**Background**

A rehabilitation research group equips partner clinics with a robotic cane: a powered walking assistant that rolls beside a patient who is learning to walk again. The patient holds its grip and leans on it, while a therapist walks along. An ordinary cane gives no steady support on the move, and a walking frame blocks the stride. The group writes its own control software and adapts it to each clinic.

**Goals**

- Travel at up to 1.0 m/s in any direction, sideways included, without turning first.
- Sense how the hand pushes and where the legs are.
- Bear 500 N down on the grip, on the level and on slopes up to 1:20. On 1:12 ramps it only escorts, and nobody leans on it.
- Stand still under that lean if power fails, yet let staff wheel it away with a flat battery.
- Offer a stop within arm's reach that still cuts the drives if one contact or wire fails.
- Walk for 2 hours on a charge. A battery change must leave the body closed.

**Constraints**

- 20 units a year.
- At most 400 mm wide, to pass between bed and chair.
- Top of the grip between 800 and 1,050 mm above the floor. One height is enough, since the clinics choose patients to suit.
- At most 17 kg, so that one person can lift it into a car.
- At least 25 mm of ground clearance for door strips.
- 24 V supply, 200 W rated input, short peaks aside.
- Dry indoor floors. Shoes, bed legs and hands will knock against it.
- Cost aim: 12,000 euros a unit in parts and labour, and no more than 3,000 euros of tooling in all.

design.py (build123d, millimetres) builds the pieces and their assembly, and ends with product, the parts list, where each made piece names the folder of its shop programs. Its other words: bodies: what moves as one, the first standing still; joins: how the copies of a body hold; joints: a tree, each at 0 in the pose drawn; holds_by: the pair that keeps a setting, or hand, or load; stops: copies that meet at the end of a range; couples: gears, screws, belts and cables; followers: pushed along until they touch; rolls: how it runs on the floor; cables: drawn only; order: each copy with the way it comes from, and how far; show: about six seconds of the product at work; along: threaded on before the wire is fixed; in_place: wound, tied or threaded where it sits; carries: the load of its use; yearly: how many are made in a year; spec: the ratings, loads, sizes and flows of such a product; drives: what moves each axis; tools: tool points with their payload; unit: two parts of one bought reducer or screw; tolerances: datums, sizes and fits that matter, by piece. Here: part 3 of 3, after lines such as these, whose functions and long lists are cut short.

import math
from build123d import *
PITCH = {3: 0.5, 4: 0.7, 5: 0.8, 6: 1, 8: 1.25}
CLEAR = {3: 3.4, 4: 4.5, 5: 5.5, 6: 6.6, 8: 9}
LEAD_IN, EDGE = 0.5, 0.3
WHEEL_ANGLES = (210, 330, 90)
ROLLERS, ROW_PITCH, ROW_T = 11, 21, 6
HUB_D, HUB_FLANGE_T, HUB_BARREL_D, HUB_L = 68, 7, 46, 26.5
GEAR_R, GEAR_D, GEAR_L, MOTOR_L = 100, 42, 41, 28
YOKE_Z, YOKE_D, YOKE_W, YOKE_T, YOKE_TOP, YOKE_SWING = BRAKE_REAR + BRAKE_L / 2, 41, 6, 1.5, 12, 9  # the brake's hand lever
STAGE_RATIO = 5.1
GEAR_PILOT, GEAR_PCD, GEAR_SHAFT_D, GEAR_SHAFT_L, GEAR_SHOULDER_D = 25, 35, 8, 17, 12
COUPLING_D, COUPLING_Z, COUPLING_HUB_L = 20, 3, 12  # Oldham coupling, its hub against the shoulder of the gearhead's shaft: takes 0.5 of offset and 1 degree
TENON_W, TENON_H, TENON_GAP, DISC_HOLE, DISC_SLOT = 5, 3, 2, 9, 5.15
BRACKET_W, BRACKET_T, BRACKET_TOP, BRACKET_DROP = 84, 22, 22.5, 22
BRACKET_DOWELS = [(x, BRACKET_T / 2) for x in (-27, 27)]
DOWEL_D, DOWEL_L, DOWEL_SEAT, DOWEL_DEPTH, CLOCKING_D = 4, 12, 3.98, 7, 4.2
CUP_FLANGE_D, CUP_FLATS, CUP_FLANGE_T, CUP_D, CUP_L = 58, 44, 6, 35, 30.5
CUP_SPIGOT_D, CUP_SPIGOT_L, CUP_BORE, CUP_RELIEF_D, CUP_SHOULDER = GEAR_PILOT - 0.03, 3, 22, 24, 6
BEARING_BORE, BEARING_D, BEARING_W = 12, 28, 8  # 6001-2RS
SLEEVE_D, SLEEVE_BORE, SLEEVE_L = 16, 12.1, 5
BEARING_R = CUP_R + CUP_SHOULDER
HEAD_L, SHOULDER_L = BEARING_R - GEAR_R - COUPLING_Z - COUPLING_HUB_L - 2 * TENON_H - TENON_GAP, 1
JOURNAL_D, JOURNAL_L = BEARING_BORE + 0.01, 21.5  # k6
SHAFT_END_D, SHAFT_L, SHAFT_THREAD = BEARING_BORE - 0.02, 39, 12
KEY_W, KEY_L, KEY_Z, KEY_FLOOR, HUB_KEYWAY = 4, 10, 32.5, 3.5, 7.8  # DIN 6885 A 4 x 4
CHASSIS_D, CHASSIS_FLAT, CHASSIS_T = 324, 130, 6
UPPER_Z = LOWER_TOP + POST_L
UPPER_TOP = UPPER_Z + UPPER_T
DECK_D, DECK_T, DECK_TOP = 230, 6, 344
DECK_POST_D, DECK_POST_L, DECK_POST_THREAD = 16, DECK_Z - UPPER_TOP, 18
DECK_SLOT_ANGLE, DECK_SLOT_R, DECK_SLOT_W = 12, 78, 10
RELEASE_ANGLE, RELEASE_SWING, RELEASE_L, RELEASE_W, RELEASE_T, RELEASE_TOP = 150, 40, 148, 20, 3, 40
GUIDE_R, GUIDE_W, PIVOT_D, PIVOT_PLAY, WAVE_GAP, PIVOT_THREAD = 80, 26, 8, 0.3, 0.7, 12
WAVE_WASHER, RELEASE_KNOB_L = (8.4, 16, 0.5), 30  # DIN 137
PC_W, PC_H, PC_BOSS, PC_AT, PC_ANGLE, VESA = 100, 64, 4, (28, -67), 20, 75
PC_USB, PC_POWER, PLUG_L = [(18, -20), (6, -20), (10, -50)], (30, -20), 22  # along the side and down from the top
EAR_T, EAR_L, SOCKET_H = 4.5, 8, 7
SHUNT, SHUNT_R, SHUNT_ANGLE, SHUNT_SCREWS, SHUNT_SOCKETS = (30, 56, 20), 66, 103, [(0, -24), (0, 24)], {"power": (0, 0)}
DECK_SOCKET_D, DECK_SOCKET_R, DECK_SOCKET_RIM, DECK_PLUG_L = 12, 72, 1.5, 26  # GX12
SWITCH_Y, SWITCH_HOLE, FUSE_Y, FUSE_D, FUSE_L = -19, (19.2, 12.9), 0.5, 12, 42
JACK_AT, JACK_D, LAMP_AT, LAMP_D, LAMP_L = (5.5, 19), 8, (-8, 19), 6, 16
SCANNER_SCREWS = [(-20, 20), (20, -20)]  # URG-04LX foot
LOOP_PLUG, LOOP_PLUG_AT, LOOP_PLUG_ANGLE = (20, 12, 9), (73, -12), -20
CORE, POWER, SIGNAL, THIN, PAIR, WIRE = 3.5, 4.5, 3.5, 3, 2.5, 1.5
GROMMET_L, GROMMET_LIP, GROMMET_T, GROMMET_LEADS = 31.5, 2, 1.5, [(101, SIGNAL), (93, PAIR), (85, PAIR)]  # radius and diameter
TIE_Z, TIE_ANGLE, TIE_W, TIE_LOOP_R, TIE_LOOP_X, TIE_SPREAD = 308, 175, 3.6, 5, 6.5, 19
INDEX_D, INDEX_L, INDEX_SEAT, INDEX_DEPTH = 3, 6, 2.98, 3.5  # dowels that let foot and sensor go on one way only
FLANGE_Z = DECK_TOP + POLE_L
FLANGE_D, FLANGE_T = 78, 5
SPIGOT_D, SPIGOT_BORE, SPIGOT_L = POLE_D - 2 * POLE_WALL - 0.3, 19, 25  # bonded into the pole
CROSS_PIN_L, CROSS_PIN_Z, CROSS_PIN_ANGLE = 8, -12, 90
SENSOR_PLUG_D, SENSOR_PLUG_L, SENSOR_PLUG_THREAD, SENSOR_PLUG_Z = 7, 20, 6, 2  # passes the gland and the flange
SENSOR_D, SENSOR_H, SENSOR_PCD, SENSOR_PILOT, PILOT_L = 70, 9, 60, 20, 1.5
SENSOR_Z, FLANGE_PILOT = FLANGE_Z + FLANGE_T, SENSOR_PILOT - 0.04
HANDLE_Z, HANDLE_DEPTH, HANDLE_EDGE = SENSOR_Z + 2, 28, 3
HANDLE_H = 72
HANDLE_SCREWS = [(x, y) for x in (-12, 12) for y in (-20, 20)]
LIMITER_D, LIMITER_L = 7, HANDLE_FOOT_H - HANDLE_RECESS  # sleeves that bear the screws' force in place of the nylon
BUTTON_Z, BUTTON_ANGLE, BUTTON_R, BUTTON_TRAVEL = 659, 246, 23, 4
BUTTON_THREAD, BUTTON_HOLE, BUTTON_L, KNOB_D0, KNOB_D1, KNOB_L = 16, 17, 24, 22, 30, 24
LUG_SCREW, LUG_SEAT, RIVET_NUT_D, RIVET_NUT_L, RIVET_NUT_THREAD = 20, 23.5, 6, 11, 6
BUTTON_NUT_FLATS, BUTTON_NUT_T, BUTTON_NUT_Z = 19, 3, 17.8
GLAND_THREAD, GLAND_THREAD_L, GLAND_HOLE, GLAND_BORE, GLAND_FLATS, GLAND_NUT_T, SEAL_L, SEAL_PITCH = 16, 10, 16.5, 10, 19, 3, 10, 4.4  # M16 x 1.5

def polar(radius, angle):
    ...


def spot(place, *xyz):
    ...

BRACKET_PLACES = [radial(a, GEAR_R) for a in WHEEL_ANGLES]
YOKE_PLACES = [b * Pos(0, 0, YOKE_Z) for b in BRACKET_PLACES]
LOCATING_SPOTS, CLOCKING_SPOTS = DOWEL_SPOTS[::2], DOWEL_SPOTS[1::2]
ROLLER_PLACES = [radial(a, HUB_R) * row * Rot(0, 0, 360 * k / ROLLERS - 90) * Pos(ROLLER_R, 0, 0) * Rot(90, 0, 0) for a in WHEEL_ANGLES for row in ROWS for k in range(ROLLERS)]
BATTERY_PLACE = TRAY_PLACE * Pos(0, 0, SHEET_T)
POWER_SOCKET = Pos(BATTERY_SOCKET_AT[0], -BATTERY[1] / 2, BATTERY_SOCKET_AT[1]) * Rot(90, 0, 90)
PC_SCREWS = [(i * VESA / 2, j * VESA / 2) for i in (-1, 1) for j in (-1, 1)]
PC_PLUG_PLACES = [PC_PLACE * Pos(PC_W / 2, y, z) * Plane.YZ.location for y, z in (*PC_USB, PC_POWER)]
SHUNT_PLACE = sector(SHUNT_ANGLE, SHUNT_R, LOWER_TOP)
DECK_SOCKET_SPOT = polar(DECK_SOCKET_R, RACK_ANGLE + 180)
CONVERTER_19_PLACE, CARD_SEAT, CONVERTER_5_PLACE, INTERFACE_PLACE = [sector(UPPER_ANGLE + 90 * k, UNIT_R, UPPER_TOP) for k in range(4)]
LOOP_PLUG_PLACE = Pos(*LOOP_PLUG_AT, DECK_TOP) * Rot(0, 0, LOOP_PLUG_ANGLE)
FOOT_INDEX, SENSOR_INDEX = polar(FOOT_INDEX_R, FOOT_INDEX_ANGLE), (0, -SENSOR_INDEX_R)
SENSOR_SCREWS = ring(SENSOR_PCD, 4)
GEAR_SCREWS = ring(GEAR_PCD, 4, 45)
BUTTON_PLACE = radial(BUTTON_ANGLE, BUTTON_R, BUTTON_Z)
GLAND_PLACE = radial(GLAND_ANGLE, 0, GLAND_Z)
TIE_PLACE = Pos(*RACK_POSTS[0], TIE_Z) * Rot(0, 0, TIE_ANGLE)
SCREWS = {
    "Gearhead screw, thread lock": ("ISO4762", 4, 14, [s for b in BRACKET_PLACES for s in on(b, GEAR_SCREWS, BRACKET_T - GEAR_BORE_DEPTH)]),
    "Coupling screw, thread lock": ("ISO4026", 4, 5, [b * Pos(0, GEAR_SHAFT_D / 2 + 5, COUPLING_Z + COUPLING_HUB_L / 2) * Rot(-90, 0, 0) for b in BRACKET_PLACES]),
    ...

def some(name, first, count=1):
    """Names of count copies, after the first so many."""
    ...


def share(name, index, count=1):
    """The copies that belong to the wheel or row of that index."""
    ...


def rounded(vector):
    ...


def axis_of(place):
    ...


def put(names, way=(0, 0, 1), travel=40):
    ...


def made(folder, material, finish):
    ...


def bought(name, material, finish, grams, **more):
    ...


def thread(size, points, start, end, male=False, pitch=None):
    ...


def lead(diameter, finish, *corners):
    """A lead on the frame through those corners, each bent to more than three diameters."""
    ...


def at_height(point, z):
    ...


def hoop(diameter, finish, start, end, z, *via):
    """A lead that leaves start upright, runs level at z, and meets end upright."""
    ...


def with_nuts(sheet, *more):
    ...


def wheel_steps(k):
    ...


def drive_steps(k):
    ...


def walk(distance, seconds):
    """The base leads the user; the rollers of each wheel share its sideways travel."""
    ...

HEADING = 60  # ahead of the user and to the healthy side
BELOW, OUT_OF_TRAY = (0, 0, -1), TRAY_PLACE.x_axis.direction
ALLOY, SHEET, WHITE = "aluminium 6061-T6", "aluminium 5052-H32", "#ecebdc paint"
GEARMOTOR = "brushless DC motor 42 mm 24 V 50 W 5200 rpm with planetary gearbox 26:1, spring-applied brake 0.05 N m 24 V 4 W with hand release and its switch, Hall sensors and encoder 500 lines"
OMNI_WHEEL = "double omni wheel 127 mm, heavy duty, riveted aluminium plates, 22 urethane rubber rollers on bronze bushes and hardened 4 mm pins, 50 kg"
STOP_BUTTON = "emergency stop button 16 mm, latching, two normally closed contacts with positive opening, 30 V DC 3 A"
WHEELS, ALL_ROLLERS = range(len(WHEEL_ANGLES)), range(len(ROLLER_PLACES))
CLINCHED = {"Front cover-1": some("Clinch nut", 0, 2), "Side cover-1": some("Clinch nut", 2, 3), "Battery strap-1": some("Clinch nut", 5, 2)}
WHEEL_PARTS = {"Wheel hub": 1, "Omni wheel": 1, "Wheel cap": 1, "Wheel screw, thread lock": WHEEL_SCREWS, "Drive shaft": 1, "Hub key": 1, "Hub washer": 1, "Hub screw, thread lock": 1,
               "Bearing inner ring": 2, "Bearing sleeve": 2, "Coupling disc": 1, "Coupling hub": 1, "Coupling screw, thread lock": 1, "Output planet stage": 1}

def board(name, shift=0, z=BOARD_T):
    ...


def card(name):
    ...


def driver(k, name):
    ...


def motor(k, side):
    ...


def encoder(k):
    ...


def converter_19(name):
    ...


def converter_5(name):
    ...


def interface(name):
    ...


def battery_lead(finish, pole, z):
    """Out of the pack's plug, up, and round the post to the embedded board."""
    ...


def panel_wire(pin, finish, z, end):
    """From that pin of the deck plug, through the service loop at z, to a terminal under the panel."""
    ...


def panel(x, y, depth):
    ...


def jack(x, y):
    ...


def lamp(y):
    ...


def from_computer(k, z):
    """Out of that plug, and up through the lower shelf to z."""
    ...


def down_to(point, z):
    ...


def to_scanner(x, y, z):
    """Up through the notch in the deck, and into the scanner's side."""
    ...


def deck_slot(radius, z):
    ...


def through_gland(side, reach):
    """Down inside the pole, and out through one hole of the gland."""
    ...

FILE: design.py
def under_deck(k, above, level, below):
    """Down through that hole of the grommet, round the service loop at that level, and down through the tie on the deck post."""
    radius, diameter = GROMMET_LEADS[k]
    tied = spot(TIE_PLACE, *polar((DECK_POST_D + diameter) / 2, (0, -TIE_SPREAD, TIE_SPREAD)[k]), 0)
    return deck_slot(radius, above), deck_slot(radius, level), *[(*p, level) for p in DECK_LOOP], at_height(tied, level), at_height(tied, below)


def loop_plug(x, y=0):
    return spot(LOOP_PLUG_PLACE, x, y, LOOP_PLUG[2] / 2)


# Supply rails; the pack gives 21 to 29.4 V, and every part on "24 V" is rated for 30 V or more
#   24 V, 25 A: battery plug to the 25 A fuse on the embedded board, in 2.5 mm2; 19.4 A with all motors at peak torque
#   24 V drive rail, 25 A: behind the 30 A stop relay, a 10 A fuse and 1 mm2 to each driver (5.7 A in the motor at peak torque, 0.17 A in the brake),
#     and likewise to the shunt regulator, which burns braking energy above 32 V
#   24 V switched, 5 A: 5 A fuse, deck plug and main switch, in 0.5 mm2, to the converters and the stop circuit; with the switch off the relay is open
#   19 V, 4 A: 3 A fuse and computer converter to the computer, whose USB ports feed the sensor interface
#   5 V, 3 A: 2 A fuse and logic converter to the motion card and the scanner
#   Charge, 29.4 V 2 A: socket, 3 A panel fuse, deck plug and a diode on the embedded board, so that the socket is dead without its charger
# A plug in the charge socket opens its break contact, on the blue wire; that, or a broken wire, holds relay and safe torque off whatever the controller asks.
# Each motor has its driver, with a phase lead, a brake lead and a lead for encoder and Hall sensors; the motion card commands the drivers by CAN, terminated in the last.
# Scanner, force sensor interface and embedded board reach the computer by USB; a serial link joins embedded board and motion card. Lamp and buzzer warn of a low pack. There is no fan.
# The stop button has two channels behind a 1 A fuse, each a sheathed yellow pair on the deck: contact A in the plus of relay coil and precharge, contact B in the minus of the
#   drivers' safe-torque-off inputs. Either stops the drives alone. The controller reads both, has the button tried at each start, and stays off if they differ; a short between them blows the fuse.
# The release lever under the rear rim opens all three brakes without power, for wheeling by hand; their switches then break the coils' circuits, and the drivers refuse to run.
# While the grip is unloaded the drivers are held to rated current and 2 m/s2, half of what would tip the base.
# Both leads in the pole are threaded in at the gland, the sensor's by its slim plug and the stop button's by its bare ends; gland, grommet and tie take any pull before a plug does.
# The panel's wires and the leads in the grommet have service loops for 160 of lift at the deck; the scanner's leads are unplugged on top, and stay in its open notch.
# A lead of several cores is drawn as one cable, and ends at its socket without the small plug
RED, BLACK, GREY, BLUE, YELLOW = "red plastic", "black rubber", "grey plastic", "blue plastic", "yellow plastic"
BEHIND_BUTTON = polar(9, BUTTON_ANGLE + 180)
CAN_RISER = spot(CARD_SEAT, 41, -19, 0)
SERVICE_LOOP, DECK_LOOP = [(10, -25), (10, 12)], [(22, -20), (22, 20)]
DECK_SOCKET_END = Vector(*DECK_SOCKET_SPOT, UPPER_TOP - 12)
cables = [
    battery_lead(RED, 1, 156),
    battery_lead(BLACK, -1, 161),
    hoop(POWER, GREY, board("panel"), DECK_SOCKET_END, 218),
    panel_wire(0, RED, 288, panel(2.5, SWITCH_Y, 17)),
    panel_wire(1, RED, 290, panel(-2.5, SWITCH_Y, 17)),
    panel_wire(2, RED, 292, panel(0, FUSE_Y, FUSE_L)),
    panel_wire(3, BLACK, 294, jack(1.5, 1.5)),
    panel_wire(4, YELLOW, 298, lamp(-1.5)),
    panel_wire(5, BLUE, 296, jack(-2, -0.5)),
    lead(WIRE, RED, panel(5, FUSE_Y, 30), panel(16, FUSE_Y, 30), panel(16, JACK_AT[1] - 9, 30), *down_to(jack(0, -1.5), panel(0, 0, 30).Z)),
    hoop(WIRE, BLACK, lamp(1.5), jack(-1.5, 1.5), 321),
    *[hoop(POWER, RED, board(f"driver {k + 1}"), driver(k, "power"), z) for k, z in enumerate((238, 232, 240))],
    hoop(POWER, RED, board("shunt"), spot(SHUNT_PLACE, *SHUNT_SOCKETS["power"], SHUNT[2] + SOCKET_H), 228),
    *[hoop(THIN, YELLOW, board("safe", shift), driver(k, "safe"), z) for k, (shift, z) in enumerate(((0, 246), (4, 216), (-4, 244)))],
    *[hoop(POWER, BLACK, motor(k, 1), driver(k, "motor"), z) for k, z in enumerate((222, 218, 226))],
    *[hoop(THIN, BLACK, motor(k, -1), driver(k, "brake"), z) for k, z in enumerate((246, 232, 232))],
    *[hoop(SIGNAL, GREY, encoder(k), driver(k, "encoder"), z) for k, z in enumerate((224, 222, 228))],
    lead(THIN, BLUE, card("can"), at_height(card("can"), 290), at_height(CAN_RISER, 290), at_height(CAN_RISER, UPPER_Z - 10), *down_to(driver(2, "can a"), 215)),
    hoop(THIN, BLUE, driver(2, "can b"), driver(0, "can a"), 214),
    hoop(THIN, BLUE, driver(0, "can b"), driver(1, "can a"), 214),
    hoop(SIGNAL, RED, board("19 V"), converter_19("in"), 320),
    hoop(SIGNAL, RED, board("5 V"), converter_5("in"), 316),
    hoop(THIN, GREY, board("link"), card("link"), 322),
    hoop(THIN, RED, converter_5("card"), card("5 V"), 306),
    lead(SIGNAL, BLACK, converter_5("scanner"), at_height(converter_5("scanner"), 316), *to_scanner(-46, 1, 316)),

    lead(SIGNAL, BLACK, *from_computer(1, 292), *to_scanner(-60, -6, 292)),
    lead(SIGNAL, BLACK, *from_computer(0, 302), *down_to(interface("usb"), 302)),
    lead(SIGNAL, BLACK, *from_computer(3, 312), *down_to(converter_19("out"), 312)),
    lead(SIGNAL, BLACK, spot(PC_PLUG_PLACES[2], 0, 0, PLUG_L), spot(PC_PLUG_PLACES[2], 0, 0, PLUG_L + 28), board("usb", z=5)),
    lead(SIGNAL, BLACK, (0, 0, SENSOR_Z + SENSOR_PLUG_Z - SENSOR_PLUG_L), (0, 0, FLANGE_Z - 40), (*BEHIND_BUTTON, FLANGE_Z - 100), (*BEHIND_BUTTON, BUTTON_Z - 40), *through_gland(1, 56),
         *under_deck(0, DECK_TOP + 14, 324, 295.5), (55, 40, 295.5), *down_to(interface("sensor"), 295.5)),
    lead(SIGNAL, BLACK, spot(BUTTON_PLACE, 0, -7.25, -19), spot(BUTTON_PLACE, 0, -30, -19), *through_gland(-1, 54), (56, 10, DECK_TOP + 40), *down_to(spot(LOOP_PLUG_PLACE, -7, 0, LOOP_PLUG[2]), DECK_TOP + 22)),
    lead(PAIR, YELLOW, loop_plug(LOOP_PLUG[0] / 2, -2.5), loop_plug(28, -2.5), (109, -6, DECK_TOP + 2), *under_deck(1, DECK_TOP + 14, 327.5, 284), *down_to(board("stop", 1.5), 284)),
    lead(PAIR, YELLOW, loop_plug(LOOP_PLUG[0] / 2, 2.5), loop_plug(21, 2.5), (97, -3, DECK_TOP + 11), *under_deck(2, DECK_TOP + 11, 320.5, 272), *down_to(board("stop", -1.5), 272)),
]

product = {
    "name": "Cane-type walking-aid robot on an omni wheel base",
    "yearly": 20,
    "pieces": {
        "Chassis": made("chassis", ALLOY, "#8f948c anodised aluminium"),
        "Motor bracket": made("motor_bracket", ALLOY, "black anodised aluminium"),
        "Bearing cup": made("bearing_cup", ALLOY, "black anodised aluminium"),
        "Drive shaft": made("drive_shaft", "alloy steel 42CrMo4", "blackened steel"),
        "Bearing sleeve": made("bearing_sleeve", "free-cutting steel 11SMnPb30", "blackened steel"),
        "Wheel hub": made("wheel_hub", ALLOY, "#4a4e4c anodised aluminium"),
        "Wheel cap": made("wheel_cap", SHEET, "#6b675a anodised aluminium"),
        "Release lever": made("release_lever", "stainless steel 304", "stainless steel"),
        "Release post": made("release_post", "free-cutting steel 11SMnPb30", "blackened steel"),
        "Rack post": made("rack_post", ALLOY, "aluminium"),
        "Deck post": made("deck_post", ALLOY, "aluminium"),
        "Lower shelf": made("lower_shelf", SHEET, "aluminium"),
        "Upper shelf": made("upper_shelf", SHEET, "aluminium"),
        "Deck": made("deck", ALLOY, WHITE),
        "Shell": made("shell", "PA12", "#f2f3f5 paint"),
        "Front cover": made("front_cover", SHEET, "#7c8272 paint"),
        "Side cover": made("side_cover", SHEET, "#6a746c paint"),
        "Battery tray": made("battery_tray", SHEET, "aluminium"),
        "Battery strap": made("battery_strap", SHEET, "aluminium"),
        "Battery pad": made("battery_pad", "foam", "black foam"),
        "Switch panel": made("switch_panel", SHEET, "#55585a paint"),
        "Embedded board": made("embedded_board", "FR4", "green plastic"),
        "Motion card": made("motion_card", "FR4", "green plastic"),
        "Pole": made("pole", ALLOY, WHITE),
        "Pole foot": made("pole_foot", ALLOY, WHITE),
        "Gusset": made("gusset", ALLOY, WHITE),
        "Top flange": made("top_flange", ALLOY, WHITE),
        "Handle": made("handle", "PA12", WHITE),
        "Button holder": made("button_holder", "PA12", WHITE),
        "Omni wheel": bought(OMNI_WHEEL, "aluminium", "#4a4e4c anodised aluminium", 335),
        "Roller": bought(OMNI_WHEEL, "rubber", "#303434 rubber", 8),
        "Gearhead": bought(GEARMOTOR, "steel", "steel", 215, threads=thread(4, GEAR_SCREWS, 0, -8)),
        "First planet stage": bought(GEARMOTOR, "steel", "steel", 42),
        "Output planet stage": bought(GEARMOTOR, "steel", "steel", 54),
        "Motor stator": bought(GEARMOTOR, "steel", "black paint", 170),
        "Motor rotor": bought(GEARMOTOR, "steel", "steel", 55),
        "Brake": bought(GEARMOTOR, "steel", "zinc steel", 90),
        "Brake lever": bought(GEARMOTOR, "steel", "zinc steel", 7),
        "Encoder": bought(GEARMOTOR, "PBT", "black plastic", 10),
        "Coupling hub": bought("Oldham coupling hub 20 mm, bore 8 H7 with keyway 3, 5 N m", "stainless steel", "stainless steel", 25,
                               threads=[{"male": False, "d": 4, "pitch": PITCH[4], "from": [0, COUPLING_D / 2, COUPLING_HUB_L / 2], "to": [0, GEAR_SHAFT_D / 2, COUPLING_HUB_L / 2]}]),
        "Coupling disc": bought("Oldham coupling disc 20 mm, greased, 5 N m", "aluminium bronze", "bronze", 9),
        "Bearing outer ring": {"bought": "BEARING 6001"},
        "Bearing inner ring": {"bought": "BEARING 6001"},
        "Circlip": bought("internal circlip DIN 472 28 x 1.2", "spring steel", "blackened steel", 1.8, flexible=True),
        "Hub key": bought(f"parallel key DIN 6885 A {KEY_W} x {KEY_W} x {KEY_L}", "steel C45", "steel", 1.1),
        **{name: bought("hardened washer DIN 6340 6.4 x 17 x 3", "steel", "blackened steel", 4.6) for name in ("Hub washer", "Release washer")},
        "Wave washer": {"bought": f"DIN137 M{PIVOT_D}"},
        "Release knob": bought(f"cylinder knob {RELEASE_W} x {RELEASE_KNOB_L} with brass insert M5", "PA6", "yellow plastic", 13, threads=thread(5, [(0, 0)], 0, PIVOT_THREAD)),
        "Bracket dowel": {"bought": f"ISO2338 {DOWEL_D}x{DOWEL_L}"},
        "Cross pin": {"bought": f"ISO2338 {DOWEL_D}x{CROSS_PIN_L}"},
        "Index pin": {"bought": f"ISO2338 {INDEX_D}x{INDEX_L}"},
        "Battery": bought("lithium-ion battery pack 7S3P 25.2 V 10.5 Ah 30 A, with protection board and thermistor", "PVC", "#27357f plastic", 1150),
        "Battery plug": bought("keyed plug XT60, 60 V 30 A", "PA6", "yellow plastic", 7),
        "Clinch nut": {"bought": "CLINCH M4"},
        "Window edging": bought("grommet strip for 6 mm plate", "rubber", "black rubber", 3),
        "Industrial PC": bought("fanless industrial computer 19 V 25 W, VESA 75", "aluminium", "black paint", 900, threads=thread(4, PC_SCREWS, PC_BOSS, -PC_BOSS)),
        "USB plug": bought("USB A plug, moulded on its lead", "PVC", "black plastic", 6),
        "Power plug": bought("DC plug 5.5 x 2.5, 19 V 5 A", "PVC", "black plastic", 5),
        "Board spacer": bought("spacer 3.2 x 6 x 10", "brass", "brass", 1.7),
        "Motor driver": bought("brushless servo driver 10-50 V, 5 A lasting, 10 A peak, CANopen, encoder input, 24 V brake output, safe torque off", "aluminium", "#30343a paint", 130),
        "Shunt regulator": bought("shunt regulator for 24 V drives, set to 32 V, 40 W, 300 W peak", "aluminium", "#30343a paint", 100),
        "Computer converter": bought("DC-DC converter 18-36 V to 19 V 4 A 76 W", "aluminium", "aluminium", 150),
        "Logic converter": bought("DC-DC converter 18-36 V to 5 V 3 A 15 W", "aluminium", "aluminium", 70),
        "Sensor interface": bought("six-channel strain gauge interface, USB 5 V 1.5 W", "aluminium", "#2d5fa0 paint", 110),
        "Deck socket": bought("keyed panel socket GX12, six poles, 60 V 5 A", "zinc", "nickel", 6,
                              threads=thread(DECK_SOCKET_D, [(0, 0)], 0, -9, True, 1) + thread(DECK_SOCKET_D, [(0, 0)], DECK_SOCKET_RIM, DECK_SOCKET_RIM + 6, True, 1)),
        "Deck socket nut": bought("panel nut M12 x 1", "brass", "nickel", 2, threads=thread(DECK_SOCKET_D, [(0, 0)], 0, 3, pitch=1)),
        "Deck plug": bought("keyed plug GX12 with screw collar, six poles, 60 V 5 A", "zinc", "nickel", 10, threads=thread(DECK_SOCKET_D, [(0, 0)], 1, 6, pitch=1)),
        "Battery lamp": bought("snap-in panel lamp 6 mm, red LED 2 V 20 mA", "PC", "#c0281e plastic", 1),
        "Main switch": bought("snap-in rocker switch 32 V DC 10 A", "PA6", "#a02830 plastic", 6),
        "Fuse holder": bought("panel fuse holder with fuse 6.3 x 32, 32 V 3 A", "bakelite", "black plastic", 12, threads=thread(FUSE_D, [(0, 0)], 0, -10, True, 1)),
        "Fuse holder nut": bought("panel nut M12 x 1", "brass", "nickel", 2, threads=thread(FUSE_D, [(0, 0)], 0, 3, pitch=1)),
        "Charge socket": bought("panel socket 5.5 x 2.1 with a break contact that the plug opens, 30 V 3 A", "PBT", "black plastic", 3, threads=thread(JACK_D, [(0, 0)], 0, -8, True, 1)),
        "Socket nut": {"bought": "ISO4035 M8x1"},
        "Laser scanner": bought("laser scanner URG-04LX, 240 degrees, 4 m, 5 V 2.5 W, USB", "PC", "black plastic", 160, threads=thread(3, SCANNER_SCREWS, 0, 6)),
        "Stop loop plug": bought("latching four-pole plug and socket 50 V 3 A, adhesive base", "PA6", "black plastic", 4),
        "Foot nut": {"bought": "ISO7040 M6"},
        "Force sensor": bought("six-axis force and torque sensor 70 x 9, 1000 N, 40 N m", "stainless steel", "stainless steel", 190,
                               threads=thread(4, SENSOR_SCREWS, 0, 7) + thread(4, HANDLE_SCREWS, SENSOR_H, SENSOR_H - 7) + thread(SENSOR_PLUG_THREAD, [(0, 0)], SENSOR_PLUG_Z, SENSOR_PLUG_Z + 4, pitch=0.5)),
        "Sensor plug": bought("keyed miniature plug M6 x 0.5, moulded on the sensor's lead", "brass", "nickel", 3, threads=thread(SENSOR_PLUG_THREAD, [(0, 0)], 0, 3, True, 0.5)),
        "Handle sleeve": bought(f"compression limiter {CLEAR[4]} x {LIMITER_D} x {LIMITER_L}", "stainless steel", "stainless steel", 1.1),
        "Handle washer": {"bought": "ISO7089 M4"},
        "Button strap": bought("hook-and-loop strap 16 mm", "fabric", "black fabric", 2, flexible=True),
        "Stop button": bought(STOP_BUTTON, "PA6", "#d8d9d2 plastic", 12, threads=thread(BUTTON_THREAD, [(0, 0)], 0, -9, True, 1)),
        "Button nut": bought("panel nut M16 x 1", "brass", "nickel", 3, threads=thread(BUTTON_THREAD, [(0, 0)], 0, BUTTON_NUT_T, pitch=1)),
        "Rivet nut": bought("blind rivet nut M4, low head, grip 2 to 4 mm", "steel", "zinc steel", 1.3, threads=thread(4, [(0, 0)], RIVET_NUT_THREAD - RIVET_NUT_L, -RIVET_NUT_L)),
        "Stop knob": bought(STOP_BUTTON, "PA6", "#f03c6e plastic", 8),
        "Cable gland": bought("cable gland M16 x 1.5 with a slit seal for two 3.5 mm leads", "PA6", "black plastic", 7, threads=thread(GLAND_THREAD, [(0, 0)], 0, -GLAND_THREAD_L, True, 1.5)),
        "Gland nut": bought("lock nut M16 x 1.5", "brass", "nickel", 3, threads=thread(GLAND_THREAD, [(0, 0)], 0, GLAND_NUT_T, pitch=1.5)),
        "Slot grommet": bought("slit strain relief grommet for three leads, for a 10 mm slot in 6 mm plate", "rubber", "black rubber", 4),
        "Cable tie": bought(f"cable tie {TIE_W} x 100", "PA6", "black plastic", 0.4, flexible=True),
        **{name: {"bought": f"{kind} M{size}x{length}"} for name, (kind, size, length, _) in SCREWS.items()},
    },
    "bodies": {
        "frame": ["Chassis-1"],
        **{f"wheel {k + 1}": [c for name, count in WHEEL_PARTS.items() for c in share(name, k, count)] for k in WHEELS},
        **{f"stage {k + 1}": share("First planet stage", k) for k in WHEELS},
        **{f"rotor {k + 1}": share("Motor rotor", k) for k in WHEELS},
        **{f"roller {n + 1}": share("Roller", n) for n in ALL_ROLLERS},
        "stop knob": ["Stop knob-1"],
        "release lever": ["Release lever-1", "Release knob-1", "Release screw, thread lock-3"],
        **{f"brake lever {k + 1}": share("Brake lever", k) for k in WHEELS},
    },
    "joins": [
        *[[inner, f"Drive shaft-{k + 1}", "press"] for k in WHEELS for inner in share("Bearing inner ring", k, 2)],
        *[[dowel, f"Motor bracket-{k + 1}", "press"] for k in WHEELS for dowel in share("Bracket dowel", k, 2)],
        ["Cross pin-1", "Top flange-1", "press"], ["Index pin-1", "Deck-1", "press"], ["Index pin-2", "Top flange-1", "press"],
        ["Top flange-1", "Pole-1", "glue"], *[[sleeve, "Handle-1", "glue"] for sleeve in some("Handle sleeve", 0, 4)],  # epoxy on bare faces
        ["Pole-1", "Pole foot-1", "weld"],  # TIG fillets
        *[[gusset, other, "weld"] for gusset in some("Gusset", 0, 4) for other in ("Pole-1", "Pole foot-1")],
        *[[plug, "Industrial PC-1", "press"] for plug in (*some("USB plug", 0, 3), "Power plug-1")],  # held by their contact springs, and pulled by hand
        ["Battery plug-1", "Battery-1", "press"],  # likewise
        *[[nut, sheet, "press"] for sheet, nuts in CLINCHED.items() for nut in nuts],  # the sheet flows into the nut's undercut
        ["Rivet nut-1", "Pole-1", "crimp"],  # upset behind the wall by its setting tool
        ["Window edging-1", "Lower shelf-1", "snap"],
        *[[pad, "Battery strap-1", "glue"] for pad in some("Battery pad", 0, 2)], ["Stop loop plug-1", "Deck-1", "glue"],
        ["Main switch-1", "Switch panel-1", "snap"], ["Battery lamp-1", "Switch panel-1", "snap"],
        ["Button strap-1", "Pole-1", "tie"], ["Button strap-1", "Button holder-1", "tie"],  # closed on itself by hook and loop
        ["Cable tie-1", "Deck post-1", "tie"],
    ],
    "joints": [
        *[{"name": f"{body} {k + 1}", "type": "hinge", "on": "frame", "moves": f"{body} {k + 1}", "at": rounded(spot(BRACKET_PLACES[k], 0, 0, z)), "axis": axis_of(BRACKET_PLACES[k])}
          for body, z in (("wheel", BEARING_R - GEAR_R + BEARING_W + SLEEVE_L / 2), ("stage", -15), ("rotor", -GEAR_L - MOTOR_L / 2)) for k in WHEELS],
        *[{"name": f"roller {n + 1}", "type": "hinge", "on": f"wheel {n // (2 * ROLLERS) + 1}", "moves": f"roller {n + 1}", "at": rounded(place.position), "axis": axis_of(place)}
          for n, place in enumerate(ROLLER_PLACES)],
        {"name": "stop", "type": "slide", "on": "frame", "moves": "stop knob", "at": rounded(BUTTON_PLACE.position), "axis": axis_of(BUTTON_PLACE),
         "range": [-BUTTON_TRAVEL, 0], "holds_by": ["Stop button-1", "Stop knob-1"]},
        {"name": "release", "type": "hinge", "on": "frame", "moves": "release lever", "at": [0, 0, RELEASE_TOP - RELEASE_T / 2], "axis": [0, 0, 1],
         "range": [0, RELEASE_SWING], "holds_by": ["Wave washer-1", "Release lever-1"]},
        *[{"name": f"brake lever {k + 1}", "type": "hinge", "on": "frame", "moves": f"brake lever {k + 1}", "at": rounded(place.position), "axis": rounded(-place.x_axis.direction),
           "range": [0, YOKE_SWING]} for k, place in enumerate(YOKE_PLACES)],
    ],
    "stops": [*[{"joint": "stop", "at": at, "between": ["Stop knob-1", "Stop button-1"]} for at in (-BUTTON_TRAVEL, 0)],
              *[{"joint": "release", "at": at, "between": ["Release lever-1", "Release post-2"]} for at in (0, RELEASE_SWING)],
              *[{"joint": f"brake lever {k + 1}", "at": 0, "between": [f"Brake lever-{k + 1}", f"Brake-{k + 1}"]} for k in WHEELS]],
    "followers": [{"joint": f"brake lever {k + 1}", "between": [f"Brake lever-{k + 1}", "Release lever-1"], "toward": -1} for k in WHEELS],  # the brake's own springs return it
    "couples": [
        *[{"follows": f"stage {k + 1}", "drive": f"wheel {k + 1}", "ratio": STAGE_RATIO, "between": [f"First planet stage-{k + 1}", f"Output planet stage-{k + 1}"], "unit": True} for k in WHEELS],
        *[{"follows": f"rotor {k + 1}", "drive": f"stage {k + 1}", "ratio": STAGE_RATIO, "between": [f"Motor rotor-{k + 1}", f"First planet stage-{k + 1}"], "unit": True} for k in WHEELS],
    ],
    "drives": [{"joint": f"wheel {k + 1}", "by": [f"Motor stator-{k + 1}", f"Motor rotor-{k + 1}"], "rated": 1.7, "peak": 4, "speed": 1200, "brake": True} for k in WHEELS],
    "rolls": {"along": rounded((*polar(1, HEADING), 0)), "wheels": [[f"wheel {k + 1}", *share("Roller", k, 2 * ROLLERS)] for k in WHEELS]},
    "cables": cables,
    "order": [
        {"put": ["Chassis-1"]}, put(some("Rack post", 0, 4)), put(some("Chassis screw, thread lock", 0, 4), BELOW, 25),
        put(some("Release post", 0, 2), BELOW), put(some("Chassis screw, thread lock", 4, 2), travel=25),
        *[step for k in WHEELS for step in drive_steps(k)],
        {"group": "release", "steps": [{"put": ["Release lever-1"]}, put("Release knob-1"), put("Release screw, thread lock-3", BELOW, 15)]}, put("@release", BELOW),
        put("Wave washer-1", BELOW, 10), put(some("Release washer", 0, 2), BELOW, 10), put(some("Release screw, thread lock", 0, 2), BELOW, 15),
        *[step for k in WHEELS for step in wheel_steps(k)],
        put("Battery tray-1"), put(some("Tray screw, thread lock", 0, 2), travel=15),
        put(some("Board spacer", 0, 4)), put("Embedded board-1", travel=80), put(some("Board screw", 0, 4), travel=25),
        {"group": "lower shelf", "steps": [
            {"put": ["Lower shelf-1"]}, put("Window edging-1", travel=15), put(some("Rack post", 4, 4)), put(some("Shelf screw, thread lock", 4, 4), BELOW, 25),
            put([*some("Motor driver", 0, 3), "Shunt regulator-1"]), put(some("Unit screw", 0, 14), travel=30),
            put("Industrial PC-1", BELOW), put(some("Computer screw", 0, 4), travel=30), put([*some("USB plug", 0, 3), "Power plug-1"], axis_of(PC_PLUG_PLACES[0]), 15)]},
        put("@lower shelf", travel=90), put(some("Shelf screw, thread lock", 0, 4), travel=25), put(some("Post stud, thread lock", 0, 4), travel=25),
        {"group": "upper shelf", "steps": [
            {"put": ["Upper shelf-1"]}, put(["Computer converter-1", "Logic converter-1", "Sensor interface-1"]), put(some("Unit screw", 14, 6), travel=30),
            put(some("Board spacer", 4, 4)), put("Motion card-1"), put(some("Board screw", 4, 4), travel=25), put("Deck socket-1", travel=20), put("Deck socket nut-1", BELOW, 15)]},
        put("@upper shelf"), put(some("Deck post", 0, 4)),
        put("Shell-1", travel=200), put("Deck plug-1", travel=15), {"put": ["Cable tie-1"], "in_place": "tied"},  # both while the deck is held above the shell
        {"group": "deck", "steps": [
            {"put": ["Deck-1"]}, put("Index pin-1", travel=10),
            {"group": "panel", "steps": [{"put": ["Switch panel-1"]}, put(["Fuse holder-1", "Charge socket-1"], travel=45), put("Fuse holder nut-1", BELOW), put("Socket nut-1", BELOW),
                                         put(["Main switch-1", "Battery lamp-1"])]},
            put("@panel", travel=50), put(some("Panel screw", 0, 4), travel=15),
            {"group": "pole", "steps": [
                {"put": ["Pole foot-1"]}, put("Pole-1"), put(some("Gusset", 0, 4), travel=10),
                put("Top flange-1"), put("Cross pin-1", (*polar(1, CROSS_PIN_ANGLE), 0), 15), put("Index pin-2", travel=10),
                put("Gland nut-1", BELOW, 60), put("Cable gland-1", axis_of(GLAND_PLACE), 20),
                {"group": "sensor", "steps": [{"put": ["Force sensor-1"]}, put("Sensor plug-1", BELOW, 10)]}, put("@sensor"),
                *[{"put": [f"Sensor screw, thread lock-{k + 1}"], "path": [[0, 0, -20], [x, y, 0]]} for k, (x, y) in enumerate(SENSOR_SCREWS)],
                put("Handle-1"), put(some("Handle sleeve", 0, 4), travel=10), put(some("Handle washer", 0, 4), travel=10), put(some("Handle screw, thread lock", 0, 4), travel=20)]},
            put("@pole"), put(some("Foot screw", 0, 4), travel=30), put(some("Foot nut", 0, 4), BELOW, 20), put("Slot grommet-1", (*polar(1, DECK_SLOT_ANGLE), 0), 45),
            put("Rivet nut-1", axis_of(BUTTON_PLACE), 15),
            {"group": "button", "steps": [{"put": ["Button holder-1"]}, put("Button nut-1", -BUTTON_PLACE.z_axis.direction, 20), put(["Stop button-1", "Stop knob-1"], axis_of(BUTTON_PLACE))]},
            put("@button", axis_of(BUTTON_PLACE)), put("Holder screw, thread lock-1", axis_of(BUTTON_PLACE), 25), {"put": ["Button strap-1"], "in_place": "tied"},
            put("Laser scanner-1"), put(some("Scanner screw", 0, 2), BELOW, 20), put("Stop loop plug-1")]},
        put("@deck", travel=160), put(some("Deck screw, thread lock", 0, 4), travel=30),
        with_nuts("Front cover-1"), put("@front cover", (*polar(1, WHEEL_ANGLES[0] + 90), 0), 110),
        with_nuts("Side cover-1"), put("@side cover", (*polar(1, WHEEL_ANGLES[1] + 90), 0), 160), put(some("Cover screw", 0, 5), BELOW, 20),
        # The pack goes in last, under the shell's skirt, and is changed the same way
        put("Battery-1", OUT_OF_TRAY, 150), with_nuts("Battery strap-1", put("Battery pad-1", BELOW, 10), put("Battery pad-2", -OUT_OF_TRAY, 10)), put("@battery strap", OUT_OF_TRAY, 130),
        put(some("Strap screw", 0, 2), BELOW, 20), put("Battery plug-1", axis_of(BATTERY_PLACE * POWER_SOCKET), 10),
    ],
    "show": [walk(350, 1.5), walk(700, 1.5), {"move": {"stop": -BUTTON_TRAVEL}, "seconds": 0.5}, {"move": {"release": RELEASE_SWING}, "seconds": 0.5}, walk(550, 1),
             {"move": {"release": 0, "stop": 0}, "seconds": 0.5}, walk(0, 2)],
    "tolerances": {
        "Chassis": {"general": "ISO 2768-mK", "datums": [[0, -CHASSIS_FLAT, 0], [*LOCATING_SPOTS[0], CHASSIS_T / 2]],
                    "features": [{"at": [*p, CHASSIS_T / 2], "size": "H9"} for p in LOCATING_SPOTS]},
        "Motor bracket": {"general": "ISO 2768-mK", "datums": [[0, BRACKET_TOP, BRACKET_T / 2], [0, 2 - BRACKET_DROP, BRACKET_T], [0, 0, BRACKET_T / 2]],
                          "features": [{"at": [0, 0, BRACKET_T / 2], "size": "H7", "position": 0.1, "ra": 1.6}, {"at": [0, 2 - BRACKET_DROP, 0], "place": 0.05},
                                       *[{"at": [x, BRACKET_TOP - DOWEL_DEPTH / 2, z], "size": "H7", "position": 0.05} for x, z in BRACKET_DOWELS]]},
        "Bearing cup": {"general": "ISO 2768-mK", "datums": [[CUP_D / 2, 0, 0], [CUP_SPIGOT_D / 2, 0, -1]],
                        "features": [{"at": [BEARING_D / 2, 0, CUP_L / 2], "size": "H7", "position": 0.05, "ra": 0.8}, {"at": [CUP_SPIGOT_D / 2, 0, -1], "size": "js8"},
                                     {"at": [BEARING_D / 2 - 1, 0, CUP_SHOULDER], "place": 0.05}]},
        "Drive shaft": {"general": "ISO 2768-mK", "datums": [[JOURNAL_D / 2, 0, JOURNAL_L / 2], [SLEEVE_D / 2 - 1, 0, 0]],
                        "features": [{"at": [JOURNAL_D / 2, 0, JOURNAL_L / 2], "size": [-0.009, 0.002], "ra": 0.8}, {"at": [-SHAFT_END_D / 2, 0, KEY_Z], "size": "js7"},
                                     *[{"at": [0, j * TENON_W / 2, -HEAD_L - TENON_H / 2], "place": 0.02} for j in (-1, 1)],
                                     *[{"at": [0, j * COUPLING_D / 3, -HEAD_L], "place": 0.05} for j in (-1, 1)]]},
        "Wheel hub": {"general": "ISO 2768-mK", "datums": [[0, HUB_D / 2 - 3, 0], [-BEARING_BORE / 2, 0, HUB_L - 5]],
                      "features": [{"at": [-BEARING_BORE / 2, 0, HUB_L - 5], "size": "H7"}, {"at": [HUB_BARREL_D / 2, 0, HUB_L / 2], "size": "h9", "position": 0.1}]},
        "Deck": {"general": "ISO 2768-mK", "datums": [[0, 0, DECK_T], [*FOOT_INDEX, DECK_T / 2]], "features": [{"at": [*FOOT_INDEX, DECK_T / 2], "size": "H7"}]},
        "Top flange": {"general": "ISO 2768-mK", "datums": [[SENSOR_PILOT, 0, FLANGE_T], [FLANGE_PILOT / 2, 0, FLANGE_T + LEAD_IN]],
                       "features": [{"at": [FLANGE_PILOT / 2, 0, FLANGE_T + LEAD_IN], "size": "js8"}, {"at": [SPIGOT_D / 2, 0, -SPIGOT_L / 2], "size": "h10"},
                                    {"at": [*SENSOR_INDEX, FLANGE_T / 2], "size": "H7", "position": 0.1}, {"at": [*polar(SPIGOT_D / 2 - 2, CROSS_PIN_ANGLE), CROSS_PIN_Z], "size": "H7"}]},
    },
    "tools": [{"on": "Handle-1", "at": [0, 0, HANDLE_Z + HANDLE_H], "payload_kg": 50}],
    "carries": [{"on": ["Handle-1"], "newtons": 500}],
    "spec": {"grams": 15000, "volts": 24, "watts": 200, "run_hours": 2},
}
